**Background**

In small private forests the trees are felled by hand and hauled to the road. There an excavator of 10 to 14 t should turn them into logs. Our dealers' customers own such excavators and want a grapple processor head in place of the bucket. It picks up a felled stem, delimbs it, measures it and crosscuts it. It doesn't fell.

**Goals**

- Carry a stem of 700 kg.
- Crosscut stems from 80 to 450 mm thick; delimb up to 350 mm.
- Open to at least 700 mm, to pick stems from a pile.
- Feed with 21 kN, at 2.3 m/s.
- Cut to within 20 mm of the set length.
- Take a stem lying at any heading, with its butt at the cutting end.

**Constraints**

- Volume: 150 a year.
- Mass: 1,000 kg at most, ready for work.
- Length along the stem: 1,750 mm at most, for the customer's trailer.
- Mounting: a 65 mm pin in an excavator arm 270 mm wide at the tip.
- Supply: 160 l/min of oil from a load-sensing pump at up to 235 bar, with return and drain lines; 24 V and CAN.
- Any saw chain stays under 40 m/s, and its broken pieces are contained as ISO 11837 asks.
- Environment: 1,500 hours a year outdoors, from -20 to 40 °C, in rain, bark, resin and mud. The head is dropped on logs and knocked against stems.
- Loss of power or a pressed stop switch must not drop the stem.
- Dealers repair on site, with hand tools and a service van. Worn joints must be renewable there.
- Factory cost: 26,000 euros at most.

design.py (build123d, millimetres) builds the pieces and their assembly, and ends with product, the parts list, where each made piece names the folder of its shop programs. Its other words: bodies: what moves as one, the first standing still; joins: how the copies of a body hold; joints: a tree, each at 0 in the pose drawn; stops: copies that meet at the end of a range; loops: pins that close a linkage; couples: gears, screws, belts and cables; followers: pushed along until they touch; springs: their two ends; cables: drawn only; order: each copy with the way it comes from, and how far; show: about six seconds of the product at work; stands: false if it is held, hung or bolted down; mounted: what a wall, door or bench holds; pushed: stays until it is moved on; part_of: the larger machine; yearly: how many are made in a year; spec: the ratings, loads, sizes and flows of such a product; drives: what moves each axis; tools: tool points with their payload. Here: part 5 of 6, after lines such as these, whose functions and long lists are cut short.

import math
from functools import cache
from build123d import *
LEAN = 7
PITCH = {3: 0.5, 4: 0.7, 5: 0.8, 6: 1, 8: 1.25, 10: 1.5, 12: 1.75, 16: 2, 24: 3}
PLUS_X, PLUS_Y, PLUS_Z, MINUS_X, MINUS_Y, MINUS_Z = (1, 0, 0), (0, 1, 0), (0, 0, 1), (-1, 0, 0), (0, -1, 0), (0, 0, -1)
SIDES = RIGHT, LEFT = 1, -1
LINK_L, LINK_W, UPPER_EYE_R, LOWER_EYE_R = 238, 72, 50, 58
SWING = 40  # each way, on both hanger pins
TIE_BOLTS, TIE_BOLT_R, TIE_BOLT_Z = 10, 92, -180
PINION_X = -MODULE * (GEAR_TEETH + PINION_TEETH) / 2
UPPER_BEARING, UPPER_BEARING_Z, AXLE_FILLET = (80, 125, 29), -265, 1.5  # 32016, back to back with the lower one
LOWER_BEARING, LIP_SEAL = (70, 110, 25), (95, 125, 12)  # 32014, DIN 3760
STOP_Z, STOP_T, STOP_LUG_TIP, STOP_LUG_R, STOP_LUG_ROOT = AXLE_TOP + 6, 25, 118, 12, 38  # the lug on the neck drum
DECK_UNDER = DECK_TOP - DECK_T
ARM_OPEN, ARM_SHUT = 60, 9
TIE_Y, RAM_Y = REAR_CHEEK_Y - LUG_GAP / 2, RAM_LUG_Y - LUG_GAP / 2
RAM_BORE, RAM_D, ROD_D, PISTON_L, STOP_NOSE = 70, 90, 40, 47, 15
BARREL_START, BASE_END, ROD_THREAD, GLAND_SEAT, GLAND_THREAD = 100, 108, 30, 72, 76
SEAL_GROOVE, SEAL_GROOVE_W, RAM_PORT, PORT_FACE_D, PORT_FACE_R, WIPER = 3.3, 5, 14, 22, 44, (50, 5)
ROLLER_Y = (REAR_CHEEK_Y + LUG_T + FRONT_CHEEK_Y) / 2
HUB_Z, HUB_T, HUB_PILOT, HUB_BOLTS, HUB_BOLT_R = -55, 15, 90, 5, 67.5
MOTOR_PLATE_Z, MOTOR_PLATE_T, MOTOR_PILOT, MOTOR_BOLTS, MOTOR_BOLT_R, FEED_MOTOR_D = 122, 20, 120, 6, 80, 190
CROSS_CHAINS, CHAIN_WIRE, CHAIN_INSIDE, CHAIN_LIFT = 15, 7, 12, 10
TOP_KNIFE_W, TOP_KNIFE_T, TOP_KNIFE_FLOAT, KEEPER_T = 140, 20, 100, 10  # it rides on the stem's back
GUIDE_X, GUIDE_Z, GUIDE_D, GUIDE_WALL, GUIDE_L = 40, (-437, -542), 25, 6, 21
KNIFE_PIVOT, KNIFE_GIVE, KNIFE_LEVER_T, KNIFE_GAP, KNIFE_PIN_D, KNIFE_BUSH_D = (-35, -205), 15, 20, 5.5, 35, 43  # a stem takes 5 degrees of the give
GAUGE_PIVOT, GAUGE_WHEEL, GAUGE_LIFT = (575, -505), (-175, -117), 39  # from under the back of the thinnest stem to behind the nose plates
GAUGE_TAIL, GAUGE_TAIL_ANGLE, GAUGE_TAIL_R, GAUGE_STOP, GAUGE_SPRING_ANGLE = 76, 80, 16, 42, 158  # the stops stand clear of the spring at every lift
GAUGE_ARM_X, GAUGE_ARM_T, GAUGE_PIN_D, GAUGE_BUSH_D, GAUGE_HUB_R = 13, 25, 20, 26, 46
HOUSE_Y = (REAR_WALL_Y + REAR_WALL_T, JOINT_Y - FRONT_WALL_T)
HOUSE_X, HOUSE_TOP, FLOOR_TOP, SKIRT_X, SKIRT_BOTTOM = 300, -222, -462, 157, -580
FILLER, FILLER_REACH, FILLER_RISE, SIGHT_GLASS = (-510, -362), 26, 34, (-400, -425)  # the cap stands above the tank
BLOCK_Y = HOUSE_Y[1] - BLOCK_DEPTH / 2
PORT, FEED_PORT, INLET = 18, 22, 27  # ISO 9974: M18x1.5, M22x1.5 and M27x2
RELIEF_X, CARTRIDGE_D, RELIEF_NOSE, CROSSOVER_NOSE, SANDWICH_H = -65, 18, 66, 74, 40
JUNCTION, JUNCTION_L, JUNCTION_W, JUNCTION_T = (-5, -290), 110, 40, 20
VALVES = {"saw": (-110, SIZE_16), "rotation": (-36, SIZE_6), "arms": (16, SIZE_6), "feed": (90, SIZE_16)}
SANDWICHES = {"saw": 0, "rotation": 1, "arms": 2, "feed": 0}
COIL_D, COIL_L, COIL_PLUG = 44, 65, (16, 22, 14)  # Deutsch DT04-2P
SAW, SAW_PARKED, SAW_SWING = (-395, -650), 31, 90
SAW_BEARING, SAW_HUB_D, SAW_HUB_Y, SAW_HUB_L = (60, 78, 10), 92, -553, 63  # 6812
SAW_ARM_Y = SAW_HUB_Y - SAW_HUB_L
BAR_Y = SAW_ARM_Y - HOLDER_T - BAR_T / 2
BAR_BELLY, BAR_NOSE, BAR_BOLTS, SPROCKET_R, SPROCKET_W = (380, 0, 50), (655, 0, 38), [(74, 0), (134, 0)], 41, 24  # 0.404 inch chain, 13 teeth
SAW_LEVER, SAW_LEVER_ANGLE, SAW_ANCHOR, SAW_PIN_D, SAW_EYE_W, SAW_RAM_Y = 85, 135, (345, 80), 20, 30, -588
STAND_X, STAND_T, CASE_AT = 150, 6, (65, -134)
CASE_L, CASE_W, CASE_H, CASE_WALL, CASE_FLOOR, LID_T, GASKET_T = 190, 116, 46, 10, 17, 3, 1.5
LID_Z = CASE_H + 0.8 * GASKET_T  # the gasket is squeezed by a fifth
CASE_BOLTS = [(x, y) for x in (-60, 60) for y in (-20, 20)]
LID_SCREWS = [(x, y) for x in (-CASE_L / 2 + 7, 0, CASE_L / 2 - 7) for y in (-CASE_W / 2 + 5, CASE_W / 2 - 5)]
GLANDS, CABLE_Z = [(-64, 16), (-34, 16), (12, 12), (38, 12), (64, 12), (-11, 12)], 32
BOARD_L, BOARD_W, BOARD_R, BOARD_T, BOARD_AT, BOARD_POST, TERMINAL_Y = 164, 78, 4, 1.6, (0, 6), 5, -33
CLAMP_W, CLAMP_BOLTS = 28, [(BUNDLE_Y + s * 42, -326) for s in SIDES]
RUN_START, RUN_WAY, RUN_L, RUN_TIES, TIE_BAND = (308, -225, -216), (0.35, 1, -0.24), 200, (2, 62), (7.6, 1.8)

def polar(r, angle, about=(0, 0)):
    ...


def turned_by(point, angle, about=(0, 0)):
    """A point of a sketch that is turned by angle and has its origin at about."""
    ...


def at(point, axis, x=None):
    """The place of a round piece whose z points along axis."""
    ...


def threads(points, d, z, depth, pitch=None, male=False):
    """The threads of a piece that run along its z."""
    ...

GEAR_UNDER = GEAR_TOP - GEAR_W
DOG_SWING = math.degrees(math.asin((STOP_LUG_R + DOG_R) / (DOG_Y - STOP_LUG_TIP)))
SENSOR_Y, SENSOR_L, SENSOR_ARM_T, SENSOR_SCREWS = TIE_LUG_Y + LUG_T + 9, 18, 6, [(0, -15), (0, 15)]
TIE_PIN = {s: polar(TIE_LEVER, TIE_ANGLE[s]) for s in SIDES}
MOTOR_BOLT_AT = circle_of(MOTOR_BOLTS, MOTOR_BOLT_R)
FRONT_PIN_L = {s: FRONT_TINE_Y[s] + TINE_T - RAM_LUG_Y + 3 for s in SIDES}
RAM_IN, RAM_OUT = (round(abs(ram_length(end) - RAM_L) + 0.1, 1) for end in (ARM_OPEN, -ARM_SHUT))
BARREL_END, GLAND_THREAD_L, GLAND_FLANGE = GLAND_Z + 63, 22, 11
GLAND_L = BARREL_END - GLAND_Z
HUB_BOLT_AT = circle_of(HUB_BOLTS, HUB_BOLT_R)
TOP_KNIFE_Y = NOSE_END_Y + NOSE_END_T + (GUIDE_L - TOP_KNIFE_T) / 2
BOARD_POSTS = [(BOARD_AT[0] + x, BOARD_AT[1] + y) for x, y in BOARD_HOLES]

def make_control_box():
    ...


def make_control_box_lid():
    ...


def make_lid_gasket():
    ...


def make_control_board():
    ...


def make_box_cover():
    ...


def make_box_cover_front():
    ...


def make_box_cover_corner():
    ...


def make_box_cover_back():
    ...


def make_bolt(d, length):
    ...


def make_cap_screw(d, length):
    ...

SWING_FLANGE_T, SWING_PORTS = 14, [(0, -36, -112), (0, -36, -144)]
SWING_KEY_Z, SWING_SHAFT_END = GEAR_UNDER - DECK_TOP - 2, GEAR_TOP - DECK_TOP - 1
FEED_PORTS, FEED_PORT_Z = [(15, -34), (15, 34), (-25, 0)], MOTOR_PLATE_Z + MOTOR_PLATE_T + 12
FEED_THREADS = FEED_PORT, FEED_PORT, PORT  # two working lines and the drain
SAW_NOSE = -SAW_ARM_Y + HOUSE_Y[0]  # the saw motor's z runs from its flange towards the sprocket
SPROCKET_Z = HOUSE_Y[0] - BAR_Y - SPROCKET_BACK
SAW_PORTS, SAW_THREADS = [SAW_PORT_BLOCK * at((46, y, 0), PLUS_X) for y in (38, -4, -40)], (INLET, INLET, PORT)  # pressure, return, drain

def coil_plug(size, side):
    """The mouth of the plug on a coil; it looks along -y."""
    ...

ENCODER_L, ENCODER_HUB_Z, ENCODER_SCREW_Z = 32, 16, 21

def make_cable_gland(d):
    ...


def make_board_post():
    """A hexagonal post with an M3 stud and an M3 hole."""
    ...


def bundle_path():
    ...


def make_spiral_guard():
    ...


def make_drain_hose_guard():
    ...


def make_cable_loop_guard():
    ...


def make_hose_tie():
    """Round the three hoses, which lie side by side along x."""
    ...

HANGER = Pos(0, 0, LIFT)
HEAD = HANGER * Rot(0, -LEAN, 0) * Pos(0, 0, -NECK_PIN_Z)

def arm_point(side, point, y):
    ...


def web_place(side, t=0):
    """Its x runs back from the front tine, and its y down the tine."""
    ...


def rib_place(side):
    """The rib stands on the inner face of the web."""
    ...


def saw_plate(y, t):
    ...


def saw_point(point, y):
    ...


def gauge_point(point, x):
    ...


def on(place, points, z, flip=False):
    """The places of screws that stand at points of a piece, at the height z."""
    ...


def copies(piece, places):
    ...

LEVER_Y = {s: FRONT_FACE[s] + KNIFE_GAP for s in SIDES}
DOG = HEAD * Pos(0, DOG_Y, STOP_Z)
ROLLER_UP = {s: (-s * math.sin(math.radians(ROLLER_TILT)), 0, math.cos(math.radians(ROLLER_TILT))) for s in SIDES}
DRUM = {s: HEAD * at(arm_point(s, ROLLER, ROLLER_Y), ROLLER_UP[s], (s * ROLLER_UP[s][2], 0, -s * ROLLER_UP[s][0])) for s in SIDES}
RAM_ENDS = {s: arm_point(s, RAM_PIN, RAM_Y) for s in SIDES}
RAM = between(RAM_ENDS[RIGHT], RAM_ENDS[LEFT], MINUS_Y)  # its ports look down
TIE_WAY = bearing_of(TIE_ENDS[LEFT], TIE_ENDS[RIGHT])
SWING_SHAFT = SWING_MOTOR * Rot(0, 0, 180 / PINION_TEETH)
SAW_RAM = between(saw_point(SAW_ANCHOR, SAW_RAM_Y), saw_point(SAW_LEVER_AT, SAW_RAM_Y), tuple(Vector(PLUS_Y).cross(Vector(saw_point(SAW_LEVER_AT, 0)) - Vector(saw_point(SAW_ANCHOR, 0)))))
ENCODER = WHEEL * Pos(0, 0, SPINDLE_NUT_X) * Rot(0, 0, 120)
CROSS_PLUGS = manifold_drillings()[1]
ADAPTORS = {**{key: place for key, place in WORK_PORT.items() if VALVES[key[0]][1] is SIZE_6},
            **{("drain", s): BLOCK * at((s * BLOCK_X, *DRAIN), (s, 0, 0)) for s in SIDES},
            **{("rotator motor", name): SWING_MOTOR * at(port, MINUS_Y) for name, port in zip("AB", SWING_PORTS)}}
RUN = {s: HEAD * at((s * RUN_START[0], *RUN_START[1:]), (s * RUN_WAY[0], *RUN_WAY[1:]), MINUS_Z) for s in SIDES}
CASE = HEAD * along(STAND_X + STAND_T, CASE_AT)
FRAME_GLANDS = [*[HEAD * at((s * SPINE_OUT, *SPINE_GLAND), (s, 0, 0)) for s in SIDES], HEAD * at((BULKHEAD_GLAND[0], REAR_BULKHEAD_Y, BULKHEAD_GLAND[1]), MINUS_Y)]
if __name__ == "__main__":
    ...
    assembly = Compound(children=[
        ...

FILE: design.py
        *copies(make_bolt(8, 12), [HEAD * at((-HOUSE_X - 4, y, z), MINUS_X) for y, z in CLAMP_BOLTS]),  # Clamp bolt, thread lock
        HEAD * make_spiral_guard(),  # Spiral hose guard-1
        *copies(make_drain_hose_guard(), RUN.values()),  # Drain hose guard
        *copies(make_hose_tie(), [RUN[s] * Pos(0, 0, z) for s in SIDES for z in RUN_TIES]),  # Hose tie
        HEAD * make_cable_loop_guard(),  # Cable loop guard-1
        # Control box
        CASE * make_control_box(),  # Control box-1
        *copies(make_bolt(6, 16), on(CASE, CASE_BOLTS, -STAND_T, True)),  # Box bolt
        *copies(make_board_post(), on(CASE, BOARD_POSTS, CASE_FLOOR)),  # Board post
        CASE * Pos(*BOARD_AT, CASE_FLOOR + BOARD_POST) * make_control_board(),  # Control board-1
        *copies(make_cap_screw(3, 5), on(CASE, BOARD_POSTS, CASE_FLOOR + BOARD_POST + BOARD_T)),  # Board screw
        *copies(make_cable_gland(16), [CASE * at((x, -CASE_W / 2, CABLE_Z), MINUS_Y) for x, d in GLANDS if d == 16]),  # Large gland
        *copies(make_cable_gland(12), [CASE * at((x, -CASE_W / 2, CABLE_Z), MINUS_Y) for x, d in GLANDS if d == 12] + FRAME_GLANDS),  # Small gland
        CASE * Pos(0, 0, CASE_H) * make_lid_gasket(),  # Lid gasket-1
        CASE * Pos(0, 0, LID_Z) * make_control_box_lid(),  # Control box lid-1
        *copies(make_cap_screw(4, 12), on(CASE, LID_SCREWS, LID_Z + LID_T)),  # Lid screw
        HEAD * make_box_cover(),  # Box cover-1
        HEAD * make_box_cover_front(),  # Box cover front-1
        HEAD * make_box_cover_corner(),  # Box cover corner-1
        HEAD * make_box_cover_back(),  # Box cover back-1
    ])


# ---------------------------------------------------------------- the product

GREY, DARK, BLACK = "#b4b7bc paint", "#33373c paint", "#1f2124 paint"
S355, WEAR, ALLOY, BRONZE = "structural steel S355", "wear steel 450 HB", "alloy steel 42CrMo4", "phosphor bronze"
CAST, IRON, ALUMINIUM, GASKET = "cast steel", "ductile iron", "aluminium 6061-T6", "rubber EPDM"


def made(material, finish, *names):
    return {name: {"folder": name.lower().replace(" ", "_"), "material": material, "finish": finish} for name in names}


def bought(what, *names, **more):
    return {name: {"bought": what, **more} for name in names}


def port_thread(port, d=PORT):
    return {"male": False, "d": d, "pitch": 2 if d == INLET else 1.5, "from": list(port.position), "to": list((port * Pos(0, 0, -14)).position)}


# Bolts and cap screws are of class 10.9; those without a lock nut go in with thread lock.
PIECES = {
    **made(S355, DARK, "Yoke cheek", "Yoke boss", "Yoke beam", "Yoke doubler", "Yoke cap", "Yoke lug", "Wear ring", "Wear plate", "Nut plate", "Neck drum", "Stop lug", "Dog post", "Dog fork", "Rotator housing", "Gear guard",
           "Deck", "Rear bulkhead", "Front bulkhead", "Spine plate", "Tail plate", "Nose plate", "Joint plate", "Nose end", "Nose cover", "Cross bar", "Pivot boss", "Hood tab", "Cover tab",
           "Box stand", "Sensor arm", "Top knife keeper", "Spring foot", "Spring tube", "Spring cap", "Tie bar", "Tie eye", "Cylinder eye", "Cylinder base", "Cylinder barrel", "Roller rim", "Roller hub disc", "Measuring arm", "Encoder guard",
           "Side door", "Saw motor guard", "Hinge tube", "Saw hub", "Saw arm", "Tension lug", "Box cover", "Box cover front", "Box cover corner", "Box cover back"),
    **made(S355, "#565d68 paint", "Hood", "Hood corner"),
    **made(S355, GREY, "Rear tine", "Right torque tube", "Left torque tube", "Tube plug", "Tube collar", "Sleeve collar", "Right pin sleeve", "Left pin sleeve", "Right tie lug", "Left tie lug",
           "Right rear cheek", "Left rear cheek", "Front cheek", "Cylinder lug", "Collar lug", "Tine rib", "Motor plate", "Pivot flag", "Lever flag", "Knife lever",
           "Rear wall", "Chip plate", "Front wall", "Right wall", "Left wall", "House floor", "Skirt", "Tank plate", "Lock lug", "Saw face", "Saw roof", "Shot guard", "Hinge lug", "Anchor boss", "Saw hatch"),
    **made(S355, "zinc steel", "End washer", "Chain catcher", "Knife washer", "Pin washer", "Long spacer", "Short spacer", "Guide sleeve", "Saw spacer", "Bar holder", "Bar clamp", "Side ring", "Manifold"),
    **made(WEAR, DARK, "Belly plate", "Front belly plate", "Finger", "Top knife plate", "Top blade", "Knife blade", "Left knife blade", "Stop dog", "Chain guard"),
    **made(WEAR, GREY, "Front tine", "Knife pad", "Right tine web", "Left tine web"),
    **made(WEAR, "zinc steel", "Measuring wheel"),
    **made(CAST, DARK, "Link", "Neck cap"),
    **made(ALLOY, "steel", "Boom pin", "Hanger pin", "Plate peg", "Rotator axle", "Rear pivot pin", "Right front pin", "Left front pin", "Lever pin", "Knife stud", "Stop peg", "Long spring peg",
           "Short spring peg", "Measuring pin", "Measuring spindle", "Saw stud", "Anchor pin"),
    **made(ALLOY, "chrome", "Cylinder rod"),
    **made(ALLOY, "steel", "Rotator gear", "Rotator pinion"),
    **made(IRON, "steel", "Cylinder gland", "Cylinder piston"),
    **made(BRONZE, "bronze", "Link bush", "Thrust washer", "Pivot bush", "Eye bush", "Knife bush", "Measuring bush"),
    **made("spring steel", "zinc steel", "Tension spring", "Wheel spring", "Top knife spring"),
    **made("rubber NR", "black rubber", "Roller tread"),
    **made(GASKET, "black rubber", "Lid gasket"),
    **made(ALUMINIUM, "aluminium", "Control box", "Control box lid"),
    **made("FR4", "green", "Control board"),
    **made(S355, "zinc steel", "Sensor bridge", "Bridge post"),
    **bought("ISO4017 M6x16", "Box bolt"),
    **bought("ISO4017 M8x12", "Clamp bolt, thread lock"),
    **bought("ISO4017 M8x16", "Cover bolt, thread lock", "Pump bolt"),
    **bought("ISO4017 M8x20", "End bolt, thread lock"),
    **bought("ISO4017 M8x40", "Tension screw"),
    **bought("ISO4017 M10x16", "Wall bolt, thread lock"),
    **bought("ISO4017 M10x25", "Manifold bolt", "Panel bolt, thread lock"),
    **bought("ISO4017 M10x120", "Lock bolt"),
    **bought("ISO4017 M12x25", "Keeper bolt", "Knife bolt, thread lock"),
    **bought("ISO4017 M12x30", "Housing bolt", "Rotator motor bolt", "Saw motor bolt, thread lock"),
    **bought("ISO4017 M12x40", "Feed motor bolt"),
    **bought("ISO4017 M12x45", "Top knife bolt"),
    **bought("ISO4017 M12x65", "Bar bolt"),
    **bought("ISO4017 M16x30", "Joint bolt, thread lock"),
    **bought("ISO4017 M16x35", "Hub bolt"),
    **bought("ISO4017 M16x130", "Cross bolt"),
    **bought("ISO4762 M3x5", "Board screw"),
    **bought("ISO4762 M4x12", "Sensor screw", "Lid screw"),
    **bought("ISO4762 M5x16", "Wheel screw"),
    **bought("ISO4762 M5x90", "Small valve screw"),
    **bought("ISO4762 M6x30", "Junction screw"),
    **bought("ISO4762 M6x55", "Middle valve screw", "Bridge screw, thread lock"),
    **bought("ISO4762 M10x60", "Large valve screw"),
    **bought("ISO4762 M12x180", "Tie bolt", finish="blackened steel"),
    **bought("ISO4026 M3x5", "Encoder set screw"),
    **bought("ISO4026 M8x10", "Small neck plug", finish="blackened steel"),
    **bought("ISO4026 M16x12", "Neck plug", finish="blackened steel"),
    **bought("ISO4032 M10", "Lock bolt nut"),
    **bought("ISO4035 M8", "Tension lock nut"),
    **bought("ISO4035 M16x1.5", "Spindle nut, thread lock"),
    **bought("ISO7040 M12", "Hinge nut", "Bar nut"),
    **bought("ISO7040 M16", "Pin nut"),
    **bought("ISO7040 M24", "Hanger nut"),
    **bought("ISO7089 M8", "Cover washer"),
    **bought("ISO7089 M10", "Panel washer"),
    **bought("ISO7089 M12", "Keeper washer"),
    **bought("ROD M12x430", "Hinge rod"),
    **bought("ISO2338 8x20", "Small dowel"),
    **bought("ISO2338 20x30", "Joint dowel"),
    **bought("ORING 65x4", "Gland seal"),
    **bought("GLAND M16", "Large gland"),
    **bought("GLAND M12", "Small gland"),
    **bought("MAGNET 15x4", "Sensor magnet"),
    **bought("BEARING 6003", "Wheel bearing inner ring", "Wheel bearing outer ring"),
    **bought("taper roller bearing 32016", "Upper bearing inner ring", "Upper bearing outer ring", material="steel", finish="steel", grams=640),
    **bought("taper roller bearing 32014", "Lower bearing inner ring", "Lower bearing outer ring", material="steel", finish="steel", grams=420),
    **bought("ball bearing 6812 2RS", "Saw bearing inner ring", "Saw bearing outer ring", material="steel", finish="steel", grams=52),
    **bought("shaft seal DIN 3760 95x125x12", "Rotator seal", material="rubber NBR", finish="black rubber", grams=90),
    **bought("metal-cased rod wiper 40x50x5", "Rod wiper", material="rubber NBR", finish="black rubber", grams=10),
    **bought("piston seal ISO 7425-1 70x59x4.2, PTFE slide ring on an NBR O-ring, 400 bar", "Piston seal", material="rubber NBR", finish="black rubber", grams=9),
    **bought("U-cup rod seal ISO 5597 40x50x8, polyurethane, 400 bar", "Rod seal", material="rubber PU", finish="blue rubber", grams=6),
    **bought("back-up ring 65.4x72x1.5, PTFE, scarf-cut, 400 bar", "Back-up ring", material="PTFE", finish="white plastic", grams=2, flexible=True),
    **bought("guide tape 5.6 x 1.5, cut for a bore of 70", "Piston guide band", material="PTFE", finish="brown plastic", grams=5, flexible=True),
    **bought("guide tape 9.7 x 1.5, cut for a rod of 40", "Rod guide band", material="PTFE", finish="brown plastic", grams=6, flexible=True),
    **bought("spacer ring 17x22x5", "Wheel bearing spacer", material="steel", finish="steel", grams=6),
    **bought("weld nut DIN 929 M10", "Weld nut", material="steel", finish="steel", grams=10, threads=threads([(0, 0)], 10, 0, 8)),
    **bought("Nilos ring 32014 AV", "Bearing shield", material="steel", finish="zinc steel", grams=20),
    **bought("self-locking ring nut KMK14 M70x2", "Rotator ring nut", material="steel", finish="steel", grams=240, threads=threads([(0, 0)], LOWER_BEARING[0], 0, 14, 2)),
    **bought("self-locking ring nut KMK12 M60x2", "Saw ring nut", material="steel", finish="steel", grams=170, threads=threads([(0, 0)], SAW_BEARING[0], 0, 13, 2)),
    **bought("parallel key DIN 6885 8x7x32", "Pinion key", material="steel", finish="steel", grams=13),
    **bought("parallel key DIN 6885 6x6x20", "Sprocket key", material="steel", finish="steel", grams=6),
    **bought("grease nipple DIN 71412 M8x1", "Grease nipple", material="steel", finish="zinc steel", grams=5, threads=threads([(0, 0)], 8, 0, -6, 1, True)),
    "Rotator motor": {"bought": (name := "orbital hydraulic motor 100 cm3, 300 N m"), "material": "cast iron", "finish": BLACK, "grams": 7200,
                      "threads": [port_thread(at(port, MINUS_Y)) for port in SWING_PORTS]},
    "Rotator motor shaft": {"bought": name, "material": "steel", "finish": "steel", "grams": 800, "threads": threads([(0, 0)], 8, SWING_SHAFT_END, -19)},
    "Feed motor": {"bought": (name := "radial piston hydraulic wheel motor 630 cm3, 1950 N m"), "material": "cast iron", "finish": BLACK, "grams": 29000,
                   "threads": threads(MOTOR_BOLT_AT, 12, MOTOR_PLATE_Z, -24) + [port_thread(Pos(*point, FEED_PORT_Z), d) for point, d in zip(FEED_PORTS, FEED_THREADS)]},
    "Feed motor hub": {"bought": name, "material": "steel", "finish": BLACK, "grams": 9000, "threads": threads(HUB_BOLT_AT, 16, HUB_Z, 20.8)},
    "Saw motor": {"bought": (name := "bent-axis hydraulic saw motor with control block, 19 cm3, 60 N m"), "material": "cast iron", "finish": BLACK, "grams": 10000,
                  "threads": threads([(0, 0)], SAW_BEARING[0], SAW_NOSE, 13, 2, True) + [port_thread(port, d) for port, d in zip(SAW_PORTS, SAW_THREADS)]},
    "Saw motor shaft": {"bought": name, "material": "steel", "finish": "steel", "grams": 500, "threads": threads([(0, 0)], 8, SPROCKET_Z + SPROCKET_W - 0.5, -19)},
    "Saw cylinder": {"bought": (name := "hydraulic cylinder, bore 32, rod 20, stroke 120, 160 bar"), "material": "steel", "finish": BLACK, "grams": 1300},
    "Saw cylinder rod": {"bought": name, "material": "steel", "finish": "chrome", "grams": 750},
    "Length encoder": {"bought": (name := "hollow-shaft quadrature encoder 24 V 0.5 W, 500 pulses"), "material": "aluminium", "finish": "aluminium", "grams": 140},
    "Length encoder hub": {"bought": name, "material": "steel", "finish": "steel", "grams": 20,
                           "threads": [{"male": False, "d": 3, "pitch": PITCH[3], "from": [0, 10, ENCODER_SCREW_Z], "to": [0, 4, ENCODER_SCREW_Z]}]},
    **bought("rim sprocket, 0.404 inch, 13 teeth", "Saw sprocket", material="steel", finish="blackened steel", grams=350),
    **bought("harvester saw bar, 0.404 inch, gauge 2.0, 64 cm", "Saw bar", material="steel", finish="#5d5a58 paint", grams=2500),
    **bought("harvester saw chain, 0.404 inch, gauge 2.0", "Saw chain", material="steel", finish="steel", grams=700),
    **bought("hardened tyre cross chain, 7 mm", "Cross chain", material="steel", finish="steel", grams=520),
    **bought("band clamp with foot, 105 mm", "Hose clamp", material="steel", finish=BLACK, grams=320),
    **bought("spiral hose guard 105 mm", "Spiral hose guard", material="HDPE", finish="#3a3d42 plastic", grams=1300),
    **bought("spiral hose guard 24 mm, 200 long", "Drain hose guard", material="HDPE", finish="#3a3d42 plastic", grams=18, flexible=True),
    **bought("spiral hose guard 24 mm, 125 long", "Cable loop guard", material="HDPE", finish="#3a3d42 plastic", grams=11, flexible=True),
    **bought("cable tie 7.6 x 300", "Hose tie", material="PA6", finish="black plastic", grams=4),
    **bought("solenoid valve ISO 4401-03, 4/3, 24 V 30 W", "Small valve", material="cast iron", finish=BLACK, grams=1950),
    **bought("pilot-operated proportional valve ISO 4401-07, 4/3, internal pilot and drain, 240 l/min, 24 V 38 W", "Feed valve", material="cast iron", finish=BLACK, grams=9500),
    **bought("pilot-operated solenoid valve ISO 4401-07, 4/2, internal pilot and drain, 300 l/min, 24 V 38 W", "Saw valve", material="cast iron", finish=BLACK, grams=8500),
    **bought("sandwich crossover relief valve ISO 4401-03, 250 bar", "Crossover relief valve", material="cast iron", finish=BLACK, grams=1200),
    **bought("sandwich double counterbalance valve ISO 4401-03, relieves at 250 bar, with manual release", "Load holding valve", material="cast iron", finish=BLACK, grams=1400),
    **bought("sandwich pressure reducing valve ISO 4401-03, 60 to 210 bar", "Grip pressure valve", material="cast iron", finish=BLACK, grams=1200),
    **bought("valve stack screw M5x130, class 12.9", "Long valve screw", material="steel", finish="blackened steel", grams=21, threads=threads([(0, 0)], 5, 0, -130, male=True)),
    **bought("taper plug DIN 906 M10x1", "Small manifold plug", material="steel", finish="zinc steel", grams=4, threads=threads([(0, 0)], 10, 0, -8, 1, True)),
    **bought("taper plug DIN 906 M14x1.5", "Drain plug", material="steel", finish="zinc steel", grams=8, threads=threads([(0, 0)], RAM_PORT, 0, -8, 1.5, True)),
    **bought("taper plug DIN 906 M20x1.5", "Large manifold plug", material="steel", finish="zinc steel", grams=18, threads=threads([(0, 0)], 20, 0, -10, 1.5, True)),
    **bought("side-inlet cartridge relief valve M27x2, 250 bar", "Relief valve", material="steel", finish="zinc steel", grams=300, threads=(big := threads([(0, 0)], INLET, 0, -12, 2, True))),
    **bought("two-way crossover cartridge relief valve M27x2, 250 bar, 160 l/min", "Feed relief valve", material="steel", finish="zinc steel", grams=320, threads=big),
    **bought("port plug M27x2", "Gallery plug", material="steel", finish="zinc steel", grams=110, threads=big),
    **bought("filler cap with breather M27x2", "Filler cap", material="steel", finish="zinc steel", grams=120, threads=big),
    **bought("oil sight glass M27x2", "Sight glass", material="brass", finish="brass", grams=60, threads=big),
    **bought("adjustable elbow M27x2, male and female", "Filler elbow", material="steel", finish="zinc steel", grams=260,
             threads=[*threads([(0, 0)], INLET, 0, -8, 2, True), port_thread(at((0, FILLER_RISE, FILLER_REACH), PLUS_Y), INLET)]),
    **bought("hose adaptor M27x2", "Inlet adaptor", material="steel", finish="zinc steel", grams=160, threads=(large := threads([(0, 0)], INLET, 0, -9, 2, True))),
    **bought("adjustable hose elbow M27x2", "Saw elbow", material="steel", finish="zinc steel", grams=250, threads=large),
    **bought("swivel hose tee M27x2", "Feed tee", material="steel", finish="zinc steel", grams=340, threads=large),
    **bought("swivel hose tee M27x2, long", "Long feed tee", material="steel", finish="zinc steel", grams=420, threads=large),
    **bought("adjustable hose elbow M22x1.5", "Motor elbow", material="steel", finish="zinc steel", grams=170, threads=threads([(0, 0)], FEED_PORT, 0, -9, 1.5, True)),
    **bought("hose adaptor M18x1.5", "Port adaptor", material="steel", finish="zinc steel", grams=70, threads=(small := threads([(0, 0)], PORT, 0, -9, 1.5, True))),
    **bought("adjustable hose elbow M18x1.5", "Drain elbow", material="steel", finish="zinc steel", grams=110, threads=small),
    **bought("junction box for 8 valve leads, 24 V 10 A", "Valve junction box", material="PBT-GF30", finish="black plastic", grams=160),
    **bought("diaphragm accumulator 0.5 l, 330 bar", "Accumulator", material="steel", finish=BLACK, grams=2000, threads=small),
    **bought("adjustable hose elbow M14x1.5", "Cylinder elbow", material="steel", finish="zinc steel", grams=60, threads=(least := threads([(0, 0)], RAM_PORT, 0, -9, 1.5, True))),
    **bought("hose adaptor M14x1.5", "Tank adaptor", material="steel", finish="zinc steel", grams=40, threads=least),
    **bought("hose nipple M8x1", "Oil hose nipple", material="steel", finish="zinc steel", grams=12, threads=threads([(0, 0)], 8, 0, -9, 1, True)),
    **bought("hydraulic chain oil pump", "Chain oil pump", material="steel", finish="zinc steel", grams=1100),
    **bought("inductive proximity switch M18x1, 24 V 0.3 W", "Saw home switch", material="brass", finish="nickel", grams=110, threads=threads([(0, 0)], 18, 0, -30, 1, True)),
    **bought("contactless angle sensor 24 V 0.3 W", "Angle sensor", material="PA6-GF30", finish="black plastic", grams=40, threads=threads(SENSOR_SCREWS, 4, 0, 9)),
    **bought("hexagon post M3x5", "Board post", material="brass", finish="brass", grams=1, threads=threads([(0, 0)], 3, 0, -5, male=True) + threads([(0, 0)], 3, BOARD_POST, -4.6)),
    **bought("rubber buffer 28x28 M8", "Hood bumper", material="rubber", finish="black rubber", grams=25, threads=threads([(0, 0)], 8, 0, -8, male=True)),
}

PIECES["Cylinder barrel"]["threads"] = threads([(0, 0)], GLAND_THREAD, BARREL_END, -GLAND_THREAD_L, 2)
PIECES["Cylinder gland"]["threads"] = threads([(0, 0)], GLAND_THREAD, GLAND_L - GLAND_THREAD_L, GLAND_THREAD_L - 4, 2, True)
PIECES["Cylinder piston"]["threads"] = threads([(0, 0)], ROD_THREAD, 0, PISTON_L, 2)  # locked and sealed with anaerobic compound
PIECES["Cylinder rod"]["threads"] = threads([(0, 0)], ROD_THREAD, 4, PISTON_L - 9, 2, True)


def some(name, *numbers):
    return [f"{name}-{k}" for k in numbers]


def every(name, count):
    return some(name, *range(1, count + 1))


def spot(point, place=HEAD):
    return [round(v, 3) for v in (place * Pos(*point)).position]


def way(direction, place=HEAD):
    return [round(v, 6) for v in ((place * Pos(*direction)).position - place.position).normalized()]


def put(names, direction=None, travel=100, place=HEAD):
    """A step of the assembly; names is a copy, a group or a list of copies."""
    step = {"put": [names] if isinstance(names, str) else names}
    return {**step, "from": way(direction, place), "travel": travel} if direction else step


def put_by(names, *moves):
    """A step with several straight moves, from the piece's place outward."""
    return {**put(names), "path": [[round(v * Vector(move).length, 3) for v in way(move)] for move in moves]}


def group(name, *steps):
    return {"group": name, "steps": list(steps)}


def joined(how, first, *others):
    return [[other, first, how] for other in others]


def copies_in(steps):
    return [name for step in steps for name in (copies_in(step["steps"]) if "group" in step else step["put"]) if not name.startswith("@")]


NAME = {RIGHT: "right", LEFT: "left"}


def own(side, name, count=1):
    """The copies of a piece that belong to one arm."""
    return some(name, *range(count * (side < 0) + 1, count * (side < 0) + count + 1))


def arm_names(side):
    """Short names for the single copies of one arm."""
    handed = {name: f"{NAME[side].title()} {name}-1" for name in ("torque tube", "pin sleeve", "tie lug", "rear cheek", "tine web", "front pin")}
    handed["blade"] = "Knife blade-1" if side == RIGHT else "Left knife blade-1"
    return lambda name: handed.get(name) or own(side, name)[0]


def arm_joins(side):
    a = arm_names(side)
    plugs, flags, lever_flags, pins = own(side, "Tube plug", 2), own(side, "Pivot flag", 2), own(side, "Lever flag", 2), own(side, "Lever pin", 2)
    return [*joined("weld", a("torque tube"), a("Rear tine"), a("Front tine"), a("tie lug"), a("rear cheek"), a("Front cheek"), a("Cylinder lug"), a("Collar lug"), a("tine web")),
            *joined("weld", a("Rear tine"), plugs[0], a("Finger")), *joined("weld", a("Tube collar"), a("torque tube"), a("Front tine")), *joined("weld", a("Sleeve collar"), a("pin sleeve"), a("Front tine")),
            *joined("weld", a("Front tine"), plugs[1], a("pin sleeve"), a("tine web"), a("Knife pad")), *joined("weld", a("Collar lug"), a("pin sleeve")), *joined("weld", a("tine web"), a("Tine rib")),
            *joined("weld", a("Motor plate"), a("rear cheek"), a("Front cheek")),
            *[[flag, pin, "weld"] for flag, pin in zip(flags + lever_flags, [a("Rear pivot pin"), a("front pin"), *pins])],
            *joined("press", a("Front tine"), a("Knife stud"), a("Stop peg"), a("Long spring peg")),
            *joined("weld", a("Knife lever"), a("blade")), *joined("press", a("Knife lever"), a("Knife bush"), a("Short spring peg")),
            *joined("weld", a("Roller rim"), a("Roller hub disc")), *joined("overmould", a("Roller rim"), a("Roller tread")),
            *[[chain, ring, "linked"] for chain in own(side, "Cross chain", CROSS_CHAINS) for ring in own(side, "Side ring", 2)]]


def roller_steps(side):
    a, (upper, lower) = arm_names(side), own(side, "Side ring", 2)
    return [put(a("Roller rim")), put(a("Roller hub disc"), MINUS_Z, 60, DRUM[side]), {"put": [a("Roller tread")], "in_place": "poured"},
            put(upper, PLUS_Z, 40, DRUM[side]), put(lower, MINUS_Z, 40, DRUM[side]),
            *[{"put": [chain], "in_place": "wound"} for chain in own(side, "Cross chain", CROSS_CHAINS)]]


def knife_steps(side):
    a = arm_names(side)
    return [put(a("Knife lever")), put(a("blade"), PLUS_Y, 40), put([a("Knife bush"), a("Short spring peg")], PLUS_Y, 80)]


def arm_steps(side):
    a, drum, plugs = arm_names(side), DRUM[side], own(side, "Tube plug", 2)
    rib = rib_place(side)
    return [put(a("torque tube")), put([a("rear cheek"), a("tie lug")], MINUS_Y, 200), put([a("Front cheek"), a("Cylinder lug"), a("Collar lug")], PLUS_Y, 520),
            put(a("Motor plate"), MINUS_Z, 100, drum), put(a("pin sleeve"), PLUS_Y, 350), put([a("Tube collar"), a("Sleeve collar")], PLUS_Y), put(a("Rear tine"), MINUS_Y), put(a("Front tine"), PLUS_Y),
            put(plugs[0], MINUS_Y), put(plugs[1], PLUS_Y), put(a("Finger"), (0, -side, 0), 20),
            put(a("tine web"), PLUS_Y, 300, web_place(side)), put(a("Tine rib"), PLUS_Y, 60, rib), put(a("Knife pad"), PLUS_Y, 20),
            put_by([a("Knife stud"), a("Stop peg")], (0, -50, 0), (-side * 300, 0, 0)), put(a("Long spring peg"), PLUS_Y),
            group(f"{NAME[side]} knife", *knife_steps(side)), put(f"@{NAME[side]} knife", PLUS_Y), put(own(side, "Knife washer", 2), PLUS_Y, 20), put(own(side, "Knife bolt, thread lock", 2), PLUS_Y, 40), put(a("Tension spring"), PLUS_Y),
            put([a("Feed motor"), a("Feed motor hub")], MINUS_Z, 250, drum), put(own(side, "Feed motor bolt", MOTOR_BOLTS), PLUS_Z, 45, drum),
            group(f"{NAME[side]} roller", *roller_steps(side)), put(f"@{NAME[side]} roller", MINUS_Z, 200, drum), put(own(side, "Hub bolt", HUB_BOLTS), MINUS_Z, 80, drum)]


def pin_steps(side):
    """The four flagged pins of one arm, and the elbows that would stand in their way."""
    a, steps = arm_names(side), []
    pins = [a("Rear pivot pin"), a("front pin"), *own(side, "Lever pin", 2)]
    flags = own(side, "Pivot flag", 2) + own(side, "Lever flag", 2)
    keepers = zip(own(side, "Keeper washer", 4), own(side, "Keeper bolt", 4), own(side, "Grease nipple", 4))
    for pin, flag, (washer, bolt, nipple), out, travel in zip(pins, flags, keepers, (-1, 1, -1, 1), (110, FRONT_PIN_L[side] + 10, 92, 92)):
        way_out, fork = (0, out, 0), (side * 100, 0, 300)
        steps += [group(pin, put(pin), put(flag, way_out, 30), put(nipple, MINUS_Y if pin == pins[1] else way_out, 10)),
                  put_by("@" + pin, (0, travel * out, 0), fork) if flag.startswith("Lever") else put("@" + pin, way_out, travel),
                  *[put_by(name, (0, 40 * out, 0), fork) if flag.startswith("Lever") else put(name, way_out, 30) for name in (washer, bolt)]]
    return [*steps, *[put_by(name, tuple(Vector(ROLLER_UP[side]) * 15), (side * 250, 0, 350)) for name in (a("Drain elbow"), *own(side, "Motor elbow", 2))]]


FRAME_STEPS = [
    put("Deck-1"), put(every("Spine plate", 2), MINUS_Z), put("Rear bulkhead-1", MINUS_Y), put("Front bulkhead-1", PLUS_Y), put(every("Tail plate", 2), MINUS_Y), put("Joint plate-1", MINUS_Y),
    put(every("Nose plate", 2), PLUS_Y), put(every("Cross bar", 2), PLUS_X, 200),
    group("nose end", put("Nose end-1"), put("Spring tube-1", MINUS_Y, 20), put("Spring cap-1", PLUS_Z, 20)), put("@nose end", PLUS_Y), put("Nose cover-1", PLUS_Z), put(["Belly plate-1", "Front belly plate-1"], MINUS_Z),
    put(some("Pivot boss", 1, 3), MINUS_Y), put(some("Pivot boss", 2, 4), PLUS_Y), put(every("Hood tab", 2), MINUS_Y), put([*every("Cover tab", 2), "Box stand-1", "Dog post-1"], PLUS_Z), put("Dog fork-1", PLUS_Z), put("Sensor arm-1", MINUS_X),
    put(every("Joint dowel", 2), MINUS_Y, 40),
    put(some("Pivot bush", 1, 3, 5, 7), MINUS_Y, 30), put(some("Pivot bush", 2, 4, 6, 8), PLUS_Y, 30), put("Angle sensor-1", MINUS_X), put(some("Sensor screw", 1, 2), PLUS_Y, 20),
    put("Small gland-5", PLUS_X, 20), put("Small gland-6", MINUS_X, 20), put("Small gland-7", MINUS_Y, 20),
    group("control box", put("Control box-1"), put(every("Board post", 6), PLUS_X, 50), put("Control board-1", PLUS_X, 50), put(every("Board screw", 6), PLUS_X, 40),
          put(every("Large gland", 2) + every("Small gland", 4), MINUS_Z, 20), put("Lid gasket-1", PLUS_X, 20), put("Control box lid-1", PLUS_X, 20), put(every("Lid screw", 6), PLUS_X, 20)),
    put("@control box", PLUS_Z, 150), put(every("Box bolt", 4), MINUS_X, 20)]
PINION_STEPS = [put("Pinion key-1", PLUS_X, 20, SWING_SHAFT), put("Rotator pinion-1", PLUS_Z), put("End washer-1", PLUS_Z, 20), put("End bolt, thread lock-1", PLUS_Z, 30)]
NECK_STEPS = [put("Rotator axle-1"), put("Rotator gear-1", MINUS_Z, 320), put("Gear guard-1", PLUS_Z, 150), group("drum", put("Neck drum-1"), put("Stop lug-1", MINUS_Y, 20)), put("@drum", PLUS_Z), put("Neck cap-1", PLUS_Z),
              put(every("Tie bolt", TIE_BOLTS), MINUS_Z, 200), put([*every("Neck plug", 2), "Small neck plug-1", "Small dowel-3"], MINUS_Y, 30)]
ROTATOR_STEPS = [
    put("Rotator housing-1", PLUS_Z, 220), put(every("Housing bolt", 6), PLUS_Z, 40), put("Grease nipple-11", PLUS_X, 30), put(["Upper bearing inner ring-1", "Upper bearing outer ring-1"], PLUS_Z, 60), put("Rotator seal-1", PLUS_Z, 30),
    put(["Rotator motor-1", "Rotator motor shaft-1"], PLUS_Z, 200), put(every("Rotator motor bolt", 2), PLUS_Z, 40), put(some("Port adaptor", 7, 8), MINUS_Y, 15), *PINION_STEPS,
    group("neck", *NECK_STEPS), put("@neck", PLUS_Z, 420), put(["Lower bearing inner ring-1", "Lower bearing outer ring-1"], MINUS_Z, 200), put("Bearing shield-1", MINUS_Z, 200), put("Rotator ring nut-1", MINUS_Z, 200),
    put(["Sensor magnet-2", *every("Bridge post", 2)], MINUS_Z, 200), group("bridge", put("Sensor bridge-1"), put("Angle sensor-2", PLUS_Z, 20), put(some("Sensor screw", 5, 6), MINUS_Z, 20)),
    put("@bridge", MINUS_Z, 200), put(every("Bridge screw, thread lock", 2), MINUS_Z, 200),
    put(some("Cover washer", 5, 6, 7, 8), PLUS_Z, 20), put(some("Cover bolt, thread lock", 5, 6, 7, 8), PLUS_Z, 30),
    put("Stop dog-1", PLUS_Z, 40), put("Knife washer-5", PLUS_Z, 20), put("Knife bolt, thread lock-5", PLUS_Z, 40)]
GAUGE_STEPS = [
    put("Measuring arm-1"), put("Encoder guard-1", PLUS_X, 20), put(["Measuring bush-1", "Long spring peg-3"], MINUS_X), put(["Wheel bearing inner ring-1", "Wheel bearing outer ring-1"], MINUS_X, 20),
    put("Wheel bearing spacer-1", PLUS_X, 20), put(["Wheel bearing inner ring-2", "Wheel bearing outer ring-2"], PLUS_X, 20), put("Measuring spindle-1", MINUS_X), put("Spindle nut, thread lock-1", PLUS_X, 40), put("Measuring wheel-1", MINUS_X, 20),
    put(every("Wheel screw", 4), MINUS_X, 20), put(["Length encoder-1", "Length encoder hub-1"], PLUS_X, 40), put(some("Sensor screw", 3, 4), PLUS_X, 50),
    put("Encoder set screw-1", PLUS_Y, 25, ENCODER)]
TOP_KNIFE_STEPS = [put("Top knife plate-1"), put("Top blade-1", MINUS_Z, 40), put("Spring foot-1", MINUS_Y, 20)]
NOSE_STEPS = [
    group("measuring arm", *GAUGE_STEPS), put("@measuring arm", (0, *polar(1, GAUGE_TAIL_ANGLE + 180)), 200), put(["Long spacer-1", "Short spacer-1"], MINUS_Z), put("Measuring pin-1", MINUS_X, 220),
    put_by("Wheel spring-1", (0, *polar(-4, GAUGE_SPRING_ANGLE)), (-20, 0, 0), (0, *polar(40, GAUGE_SPRING_ANGLE)), (0, 0, -400)), put("Measuring pin-2", MINUS_X, 220), put(every("Pin washer", 2), PLUS_X, 40), put(every("Pin nut", 2), PLUS_X, 40),
    put("Top knife spring-1", MINUS_Z, 200), group("top knife", *TOP_KNIFE_STEPS), put("@top knife", MINUS_Z, 200),
    put(every("Guide sleeve", 4), PLUS_Y, 30), put("Top knife keeper-1", PLUS_Y, 20), put(every("Top knife bolt", 4), PLUS_Y, 60)]
ROD_STEPS = [
    put("Cylinder rod-1"), put("Cylinder eye-2", MINUS_X, 20), put("Eye bush-3", PLUS_Y, 70),
    group("gland", put("Cylinder gland-1"), put("Rod guide band-1", PLUS_X, 20), put("Rod guide band-2", MINUS_X, 40), put("Rod seal-1", MINUS_X, 40), put("Rod wiper-1", MINUS_X, 10),
          put("Back-up ring-1", PLUS_X, 40), put("Gland seal-1", PLUS_X, 40)), put("@gland", PLUS_X, 170),
    group("piston", put("Cylinder piston-1"), put("Piston seal-1", MINUS_X, 30), put("Piston guide band-1", PLUS_X, 30), put("Piston guide band-2", MINUS_X, 20)), put("@piston", PLUS_X, 60)]
BARREL_STEPS = [put("Cylinder barrel-1"), put("Cylinder base-1", PLUS_X, 20), put("Cylinder eye-1", PLUS_X, 20), put("Eye bush-1", PLUS_Y, 70), put(every("Cylinder elbow", 2), MINUS_Z, 20)]
TIE_STEPS = [put("Tie bar-1"), put(every("Tie eye", 2), PLUS_Y, 60), put(some("Eye bush", 2, 4), PLUS_Y, 70)]
ARM_STEPS = [
    group("arm cylinder", *BARREL_STEPS, group("rod", *ROD_STEPS), put("@rod", MINUS_X, 180)), put("@arm cylinder", PLUS_X, 800),
    group("tie link", *TIE_STEPS), put("@tie link", (polar(1, TIE_WAY)[0], 0, polar(1, TIE_WAY)[1]), 700),
    *[step for s in SIDES for step in (group(f"{NAME[s]} arm", *arm_steps(s)), put(f"@{NAME[s]} arm", (s, 0, 0), 700), *pin_steps(s))],
    put_by("Sensor magnet-1", (0, 1, 0), (0, 0, 200))]
SAW_DOWN = turned_by((0, -1), SAW_PARKED)[0], 0, turned_by((0, -1), SAW_PARKED)[1]
SAW_OUT = tuple(300 * v for v in SAW_DOWN)
SAW_STEPS = [
    put("Saw arm-1"), put("Saw hub-1", PLUS_Y, 30), put(["Tension lug-1", "Chain guard-1"], MINUS_Y, 20), put("Saw stud-1", MINUS_Y, 60),
    put(["Saw bearing inner ring-1", "Saw bearing outer ring-1"], PLUS_Y, 20), put("Saw spacer-1", MINUS_Y, 70), put(["Saw bearing inner ring-2", "Saw bearing outer ring-2"], MINUS_Y, 20),
    put("Bar holder-1", MINUS_Y, 30), put("Oil hose nipple-1", PLUS_Y, 20, saw_plate(0, 0)), put("Tension lock nut-1", MINUS_Y, 30), put("Tension screw-1", PLUS_X, 50, saw_plate(0, 0)),
    put("Saw bar-1", MINUS_Y, 20), put("Bar clamp-1", MINUS_Y, 20), put(every("Bar bolt", 2), MINUS_Y, 80),
    put(every("Bar nut", 2), PLUS_Y, 30), put(["Saw cylinder-1", "Saw cylinder rod-1"], PLUS_Y, 80), put("End washer-2", PLUS_Y, 40), put("End bolt, thread lock-2", PLUS_Y, 40)]

MODULE_STEPS = [
    put("Rear wall-1"), put("House floor-1", PLUS_Y), put("Tank plate-1", PLUS_Y), put("Left wall-1", MINUS_X), put("Right wall-1", PLUS_X), put(some("Weld nut", 3, 4), MINUS_X, 20), put("Front wall-1", PLUS_Y), put([*every("Skirt", 2), "Lock lug-1"], MINUS_Z),
    put("Saw motor guard-1", PLUS_Y), put(["Chip plate-1", "Anchor boss-1"], MINUS_Y), put("Saw roof-1", MINUS_Y), put("Shot guard-1", MINUS_X),
    group("saw face", put("Saw face-1"), put(some("Weld nut", 1, 2), PLUS_Y, 20)), put("@saw face", MINUS_Y), put(every("Hinge lug", 2), PLUS_Z),
    group("saw", *SAW_STEPS), put("@saw", SAW_DOWN, 400), put(["Saw motor-1", "Saw motor shaft-1"], PLUS_Y, 250), put(every("Saw motor bolt, thread lock", 3), PLUS_Y, 250), put([*some("Inlet adaptor", 3, 4), "Port adaptor-9"], PLUS_X, 15),
    put_by("Saw ring nut-1", (0, -42, 0), SAW_OUT), put_by("Sprocket key-1", (10, 0, 0), SAW_OUT), put_by("Saw sprocket-1", (0, -SPROCKET_W - 2, 0), SAW_OUT), put_by("Chain catcher-1", (0, -5, 0), SAW_OUT),
    put("End bolt, thread lock-3", MINUS_Y), put_by("Anchor pin-1", (0, 100, 0), (0, 0, 250)), put_by("Pin washer-3", (0, -60, 0), SAW_OUT), put_by("Pin nut-3", (0, -45, 0), SAW_OUT), {"put": ["Saw chain-1"], "in_place": "wound"},
    put("Saw home switch-1", PLUS_Y, 70), put(["Filler elbow-1", "Sight glass-1"], MINUS_X, 30), put("Filler cap-1", PLUS_Z, 15), put("Drain plug-1", MINUS_Z, 15), put("Wall bolt, thread lock-1", MINUS_Y, 20),
    put("Tank adaptor-1", PLUS_X, 20), put("Chain oil pump-1", PLUS_Z, 300), put(every("Pump bolt", 2), PLUS_Z, 300),
    put("Valve junction box-1", PLUS_Z), put(every("Junction screw", 2), PLUS_Y, 40),
    group("lock bolt", put("Lock bolt-1"), put("Lock bolt nut-1", PLUS_Y, 40)), put("@lock bolt", MINUS_Y, 30), put("Lock bolt nut-2", PLUS_Y, 30), put("Hood bumper-1", PLUS_Z, 20)]
MANIFOLD_STEPS = [
    put("Manifold-1"), *[put(f"{name} manifold plug-{k + 1}", out, 20) for name, d in (("Small", 10), ("Large", 20)) for k, (_, out) in enumerate(CROSS_PLUGS[d])],
    put("Relief valve-1", PLUS_Y, 70), put("Feed relief valve-1", MINUS_Y, 80), put(some("Small dowel", 1, 2), PLUS_Y, 20),
    put(["Crossover relief valve-1", "Load holding valve-1"], PLUS_Z, 20), put("Grip pressure valve-1", PLUS_Z, 20), put([*every("Small valve", 2), "Feed valve-1", "Saw valve-1"], PLUS_Z, 20),
    put(every("Small valve screw", 4) + every("Long valve screw", 4) + every("Large valve screw", 8) + every("Middle valve screw", 4), PLUS_Z, 140),
    put([*every("Inlet adaptor", 2), "Port adaptor-6"], MINUS_X, 20), put([*every("Gallery plug", 2), "Port adaptor-5"], PLUS_X, 20),
    put([*every("Port adaptor", 4), *every("Saw elbow", 2)], PLUS_Y, 20), put(some("Drain elbow", 3, 4), MINUS_Y, 20), put("Accumulator-1", MINUS_Z, 20)]
COVER_STEPS = [
    put("Saw hatch-1", MINUS_Y, 20), put(some("Panel washer", 1, 2), MINUS_Y, 20), put(some("Panel bolt, thread lock", 1, 2), MINUS_Y, 30),
    put("Side door-1", PLUS_X, 20), put(some("Panel washer", 3, 4), PLUS_X, 20), put(some("Panel bolt, thread lock", 3, 4), PLUS_X, 30),
    put("Hose clamp-1", MINUS_X, 20), put(every("Clamp bolt, thread lock", 2), MINUS_X, 40), put("Spiral hose guard-1", MINUS_X, 60),  # it is wound on to the laid hoses
    *[{"put": [name], "in_place": "wound"} for name in (*every("Drain hose guard", 2), "Cable loop guard-1")], *[{"put": [name], "in_place": "tied"} for name in every("Hose tie", 4)],
    group("hood", put("Hood-1"), put("Hood corner-1", PLUS_X), put("Hood corner-2", MINUS_X), put("Hinge tube-1", MINUS_Z)), put("@hood", PLUS_Z, 200),
    put("Hinge rod-1", PLUS_X, 480), put("Hinge nut-1", PLUS_X, 30), put("Hinge nut-2", MINUS_X, 30), put(some("Cover washer", 1, 2), PLUS_Z, 20), put(some("Cover bolt, thread lock", 1, 2), PLUS_Z, 30),
    group("box cover", put("Box cover-1"), put("Box cover back-1", MINUS_X), put("Box cover front-1", MINUS_Y), put("Box cover corner-1", (1, -1, 0))), put("@box cover", PLUS_Z, 200),
    put(some("Cover washer", 3, 4), PLUS_X, 20), put(some("Cover bolt, thread lock", 3, 4), PLUS_X, 30)]
LINK_STEPS = [put("Link-1"), put("Link bush-1", PLUS_X, 100, HANGER), put(["Link bush-2", "Plate peg-1"], PLUS_Y), put("Wear plate-1", PLUS_Y, 20), put("Wear plate-2", MINUS_Y, 20),
              put("Wear ring-1", PLUS_X, 20, HANGER), put("Wear ring-2", MINUS_X, 20, HANGER)]
YOKE_STEPS = [put("Yoke beam-1"), put("Yoke doubler-1", PLUS_X, 250, HANGER), put("Yoke cap-1", PLUS_Z, 20, HANGER), put(every("Yoke lug", 2), MINUS_Z, 20, HANGER),
              *[put(f"{name}-{k}", out, 20, HANGER) for name in ("Yoke cheek", "Yoke boss") for k, out in ((1, PLUS_X), (2, MINUS_X))]]
BOOM_STEPS = [put("Hanger pin-1", MINUS_X, 220, HANGER), put("Grease nipple-9", MINUS_X, 10, HANGER), put("Nut plate-1", PLUS_X, 50, HANGER), put("Hanger nut-1", PLUS_X, 50, HANGER),
              put("Boom pin-1", PLUS_X, 460, HANGER), put("Cross bolt-1", MINUS_Y, 140), put("Pin nut-4", PLUS_Y, 40)]
NECK_PIN_STEPS = [put("Hanger pin-2", PLUS_Y, 220), put("Grease nipple-10", PLUS_Y, 10), put("Nut plate-2", MINUS_Y, 50), put("Hanger nut-2", MINUS_Y, 50)]
ORDER = [*FRAME_STEPS, *ROTATOR_STEPS, *NOSE_STEPS, *ARM_STEPS, group("saw module", *MODULE_STEPS), put("@saw module", MINUS_Y, 300),
         put_by(every("Joint bolt, thread lock", 4), (0, -40, 0), (0, 0, 300)), put_by(some("Joint bolt, thread lock", 5, 6), (0, -40, 0), (0, 0, -300)),
         group("manifold", *MANIFOLD_STEPS), put_by("@manifold", (0, -10, 0), (0, 0, 300)), put_by(every("Manifold bolt", 4), (0, 60, 0), (0, 0, 300)),
         *[put_by(name, (0, 30, 0), (300, 0, 0)) for name in ("Feed tee-1", "Long feed tee-1")], *COVER_STEPS,
         group("link", *LINK_STEPS), put("@link", PLUS_Z, 150, HANGER), put(some("Thrust washer", 3, 4), PLUS_X, 150), *NECK_PIN_STEPS,
         group("yoke", *YOKE_STEPS), put("@yoke", PLUS_Z, 150, HANGER), put(some("Thrust washer", 1, 2), PLUS_Y, 150), *BOOM_STEPS]

BODIES = {
    "yoke": copies_in(YOKE_STEPS + BOOM_STEPS),
    "link": copies_in(LINK_STEPS) + every("Thrust washer", 4),
    "neck": [name for name in copies_in(NECK_STEPS + NECK_PIN_STEPS) if name != "Gear guard-1"] + ["Upper bearing inner ring-1", "Lower bearing inner ring-1", "Bearing shield-1", "Rotator ring nut-1", "Sensor magnet-2"],
    "pinion": copies_in(PINION_STEPS) + ["Rotator motor shaft-1"],
    "dog": ["Stop dog-1"],
    "tie link": copies_in(TIE_STEPS),
    "rod": ["Cylinder rod-1", "Cylinder eye-2", "Eye bush-3", "Cylinder piston-1", "Piston seal-1", *every("Piston guide band", 2)],
    "barrel": copies_in(BARREL_STEPS) + ["Cylinder gland-1", "Rod seal-1", "Rod wiper-1", "Gland seal-1", "Back-up ring-1", *every("Rod guide band", 2)],
    **{f"{NAME[s]} roller": copies_in(roller_steps(s)) + own(s, "Feed motor hub") + own(s, "Hub bolt", HUB_BOLTS) for s in SIDES},
    **{f"{NAME[s]} knife": copies_in(knife_steps(s)) for s in SIDES},
    "top knife": copies_in(TOP_KNIFE_STEPS),
    "sprocket": ["Saw motor shaft-1", "Sprocket key-1", "Saw sprocket-1", "Chain catcher-1", "End bolt, thread lock-3"],
    "saw barrel": ["Saw cylinder-1"],
    "saw rod": ["Saw cylinder rod-1"],
    "wheel": [*every("Wheel bearing inner ring", 2), "Wheel bearing spacer-1", "Measuring spindle-1", "Spindle nut, thread lock-1", "Measuring wheel-1", *every("Wheel screw", 4), "Length encoder hub-1", "Encoder set screw-1"]}
STILL = [*every("Saw bearing inner ring", 2), "Saw spacer-1"]
for body, names in {**{f"{NAME[s]} arm": copies_in(arm_steps(s) + pin_steps(s)) + ["Sensor magnet-1"] * (s == LEFT) for s in SIDES},
                    "saw": [name for name in copies_in(SAW_STEPS) if name not in STILL] + ["Saw chain-1"], "wheel arm": copies_in(GAUGE_STEPS), "frame": copies_in(ORDER)}.items():
    BODIES[body] = [name for name in names if not any(name in taken for taken in BODIES.values())]

JOINS = [
    *joined("weld", "Yoke beam-1", "Yoke doubler-1", "Yoke cap-1", *every("Yoke lug", 2), *every("Yoke cheek", 2)), *[[f"Yoke boss-{k}", f"Yoke cheek-{k}", "weld"] for k in (1, 2)],
    *joined("press", "Link-1", *every("Link bush", 2), "Plate peg-1"),
    *joined("weld", "Deck-1", *every("Spine plate", 2), "Rear bulkhead-1", "Front bulkhead-1", *every("Cover tab", 2), "Box stand-1", "Sensor arm-1", "Dog post-1", "Dog fork-1"),
    ["Dog fork-1", "Dog post-1", "weld"], ["Stop lug-1", "Neck drum-1", "weld"], ["Small dowel-3", "Neck cap-1", "press"],
    *joined("press", "Joint plate-1", *every("Joint dowel", 2)), *joined("press", "Manifold-1", *some("Small dowel", 1, 2)),
    *joined("weld", "Rear bulkhead-1", *every("Spine plate", 2), *every("Tail plate", 2), *every("Hood tab", 2), *some("Pivot boss", 1, 3)),
    *joined("weld", "Front bulkhead-1", *every("Spine plate", 2), *every("Nose plate", 2), *some("Pivot boss", 2, 4)),
    *joined("weld", "Joint plate-1", *every("Tail plate", 2)), *joined("weld", "Belly plate-1", *every("Spine plate", 2), *every("Tail plate", 2)), *joined("weld", "Front belly plate-1", *every("Spine plate", 2)),
    *[pair for plate in every("Nose plate", 2) for pair in joined("weld", plate, "Nose end-1", "Nose cover-1", *every("Cross bar", 2))],
    *[[f"Pivot bush-{k + 1}", f"Pivot boss-{k // 2 + 1}", "press"] for k in range(8)],
    *joined("weld", "Spring tube-1", "Nose end-1", "Spring cap-1"), *joined("weld", "Top knife plate-1", "Top blade-1", "Spring foot-1"),
    ["Upper bearing outer ring-1", "Rotator housing-1", "press"], ["Lower bearing outer ring-1", "Rotator housing-1", "press"], ["Rotator seal-1", "Rotator housing-1", "press"],
    *joined("press", "Rotator axle-1", "Upper bearing inner ring-1", "Lower bearing inner ring-1"), ["Sensor magnet-2", "Rotator axle-1", "glue"],
    *arm_joins(RIGHT), *arm_joins(LEFT), ["Sensor magnet-1", "Rear pivot pin-2", "glue"],
    *joined("weld", "Tie bar-1", *every("Tie eye", 2)), *joined("weld", "Cylinder base-1", "Cylinder barrel-1", "Cylinder eye-1"), ["Cylinder eye-2", "Cylinder rod-1", "weld"], ["Rod wiper-1", "Cylinder gland-1", "press"],
    *[[f"Eye bush-{k + 1}", eye, "press"] for k, eye in enumerate(("Cylinder eye-1", "Tie eye-1", "Cylinder eye-2", "Tie eye-2"))],
    *joined("press", "Measuring arm-1", "Measuring bush-1", "Long spring peg-3", *every("Wheel bearing outer ring", 2)),
    *joined("press", "Measuring spindle-1", *every("Wheel bearing inner ring", 2)), ["Encoder guard-1", "Measuring arm-1", "weld"],
    *joined("weld", "Rear wall-1", "House floor-1", "Tank plate-1", "Left wall-1", "Right wall-1", *every("Skirt", 2), "Saw motor guard-1", "Chip plate-1", "Anchor boss-1", "Saw roof-1", "Shot guard-1", *every("Hinge lug", 2)),
    *joined("weld", "Front wall-1", "House floor-1", "Tank plate-1", "Left wall-1", "Right wall-1", *every("Skirt", 2)),
    *joined("weld", "House floor-1", "Tank plate-1", "Left wall-1", "Right wall-1", "Lock lug-1", *every("Skirt", 2)), ["Tank plate-1", "Left wall-1", "weld"],
    *joined("weld", "Saw face-1", "Saw roof-1", "Shot guard-1"), ["Shot guard-1", "Saw roof-1", "weld"],
    *joined("weld", "Saw face-1", *some("Weld nut", 1, 2)), *joined("weld", "Right wall-1", *some("Weld nut", 3, 4)),
    *joined("weld", "Saw arm-1", "Saw hub-1", "Tension lug-1", "Chain guard-1", "Saw stud-1"), *joined("press", "Saw hub-1", *every("Saw bearing outer ring", 2)),
    ["Saw chain-1", "Saw bar-1", "linked"],  # the sprocket drives the chain round in the bar's groove at 36 m/s
    *[pair for s in SIDES for pair in joined("tie", *own(s, "Drain hose guard"), *own(s, "Hose tie", 2))],
    ["Hose clamp-1", "Spiral hose guard-1", "clamp"], *joined("weld", "Hood-1", *every("Hood corner", 2), "Hinge tube-1"),
    *joined("weld", "Box cover-1", "Box cover front-1", "Box cover corner-1", "Box cover back-1"), *joined("weld", "Box cover front-1", "Box cover corner-1", "Box cover back-1")]


def hinge(name, on_body, moves, point, axis, place=HEAD, **more):
    return {"name": name, "type": "hinge", "on": on_body, "moves": moves, "at": spot(point, place), "axis": way(axis, place), **more}


def slide(name, on_body, moves, place, **more):
    return {"name": name, "type": "slide", "on": on_body, "moves": moves, "at": spot((0, 0, 0), place), "axis": way(PLUS_Z, place), **more}


# The left arm, the tie link and the saw cylinder have no range of their own: the loops lead them.
JOINTS = [
    hinge("upper swing", "yoke", "link", (0, 0, LINK_L), PLUS_X, HANGER, range=[-SWING, SWING], holds_by="load"),
    hinge("lower swing", "link", "neck", (0, 0, 0), PLUS_Y, HANGER, range=[LEAN - SWING, LEAN + SWING], holds_by="load"),
    hinge("rotation", "neck", "frame", (0, 0, UPPER_BEARING_Z), PLUS_Z, range=[-180, 180]),  # as far as the hose loop allows
    hinge("pinion", "frame", "pinion", (PINION_X, 0, GEAR_UNDER), PLUS_Z),
    hinge("stop dog", "frame", "dog", (0, 0, STOP_T / 2), PLUS_Z, DOG, range=[-DOG_SWING, DOG_SWING], holds_by="load"),
    hinge("right arm", "frame", "right arm", arm_point(RIGHT, (0, 0), ROLLER_Y), MINUS_Y, range=[-ARM_SHUT, ARM_OPEN]),
    hinge("left arm", "frame", "left arm", arm_point(LEFT, (0, 0), ROLLER_Y), PLUS_Y),
    hinge("tie link", "right arm", "tie link", arm_point(RIGHT, TIE_PIN[RIGHT], TIE_Y), PLUS_Y),
    hinge("arm cylinder", "right arm", "barrel", RAM_ENDS[RIGHT], PLUS_Y),
    slide("arm stroke", "barrel", "rod", RAM, range=[-RAM_IN, RAM_OUT]),
    *[hinge(f"{NAME[s]} roller", f"{NAME[s]} arm", f"{NAME[s]} roller", (0, 0, 0), (0, 0, s), DRUM[s]) for s in SIDES],
    *[hinge(f"{NAME[s]} knife", f"{NAME[s]} arm", f"{NAME[s]} knife", arm_point(s, KNIFE_PIVOT, LEVER_Y[s]), (0, -s, 0), range=[0, KNIFE_GIVE]) for s in SIDES],
    slide("top knife", "frame", "top knife", HEAD * Pos(0, TOP_KNIFE_Y + TOP_KNIFE_T / 2, GUIDE_Z[1]), range=[0, TOP_KNIFE_FLOAT]),
    hinge("saw swing", "frame", "saw", saw_point((0, 0), SAW_ARM_Y), PLUS_Y, range=[0, SAW_SWING]),
    hinge("saw cylinder", "frame", "saw barrel", saw_point(SAW_ANCHOR, SAW_RAM_Y), PLUS_Y),
    slide("saw stroke", "saw barrel", "saw rod", SAW_RAM),
    hinge("saw sprocket", "frame", "sprocket", saw_point((0, 0), BAR_Y), PLUS_Y),
    hinge("wheel float", "frame", "wheel arm", gauge_point((0, 0), GAUGE_ARM_X), MINUS_X, range=[0, GAUGE_LIFT]),
    hinge("measuring wheel", "wheel arm", "wheel", gauge_point(GAUGE_WHEEL, 0), PLUS_X)]


def mouth(place, reach=0, side=0, body="frame"):
    """Where a hose or lead leaves a fitting: along the fitting's z, or along its x if side is given."""
    return [body, spot((side, 0, reach), place), way((side, 0, 0) if side else PLUS_Z, place)]


def cable(d, start, *points, finish="black rubber"):
    """From one mouth to another, through points of the frame, or (body, point); a point may be followed by its direction."""
    *middle, end = points
    middle = [p if isinstance(p[0], str) else ("frame", p) for p in middle]
    spots = [Vector(start[1]), *[Vector(spot(p[1])) for p in middle], Vector(end[1])]
    ways = [way(p[2]) if len(p) > 2 else [round(v, 6) for v in ((b - a).normalized() + (c - b).normalized()).normalized()] for p, a, b, c in zip(middle, spots, spots[1:], spots[2:])]
    return {"d": d, "finish": finish, "through": [start, *[[p[0], spot(p[1]), w] for p, w in zip(middle, ways)], [end[0], end[1], [-v for v in end[2]]]]}


def heading(point, direction, body="frame"):
    return body, point, direction


def from_boom(d, sideways, inward, *points):
    """A line that comes from the boom and runs through the spiral guard, off its middle by sideways and inward."""
    path = bundle_path()
    off = lambda u: path @ u + Vector(0, sideways, 0) + (path % u).cross(Vector(PLUS_Y)) * -inward
    start = mouth(HEAD * at(tuple(off(1) + (path % 1) * 260 + Vector(-40, 60, 30)), (-0.3, -0.3, -1)), body="yoke")
    return cable(d, start, *[heading(tuple(off(k / 14)), tuple(-(path % (k / 14)))) for k in range(14, -1, -1)], *points)


def to_board(gland):
    """Up through the deck and a gland to a terminal block."""
    x = GLANDS[gland][0]
    below = STAND_X + STAND_T + CABLE_Z, CASE_AT[0] + x
    return heading((*below, DECK_UNDER), PLUS_Z), heading((*below, CASE_AT[1] - CASE_W / 2 + CASE_WALL), PLUS_Z), mouth(CASE * at((x, BOARD_AT[1] + TERMINAL_Y, CABLE_Z - 2), MINUS_Y))


def valve_lead(k, name, side):
    """The lead to a front coil passes beside the plug of the rear one."""
    x, size = VALVES[name]
    plug = Vector(x, BLOCK_Y, HOUSE_TOP + SANDWICH_H * SANDWICHES[name]) + Vector(coil_plug(size, side))
    start = JUNCTION[0] + 14 * (k - 3), HOUSE_Y[0] + JUNCTION_T / 2, JUNCTION[1] + JUNCTION_W / 2
    x += COIL_PLUG[0] * (side > 0)
    level = [heading((x, y, plug.Z), PLUS_Y) for y in (HOUSE_Y[0] + 40, plug.Y - 70)[:1 + (side > 0)]]
    return cable(5, mouth(HEAD * Pos(start)), heading((x, HOUSE_Y[0] + 20, plug.Z - 20), PLUS_Z), *level, mouth(HEAD * at(plug, MINUS_Y)))


def port(*key):
    return mouth(ADAPTORS[key], 30)
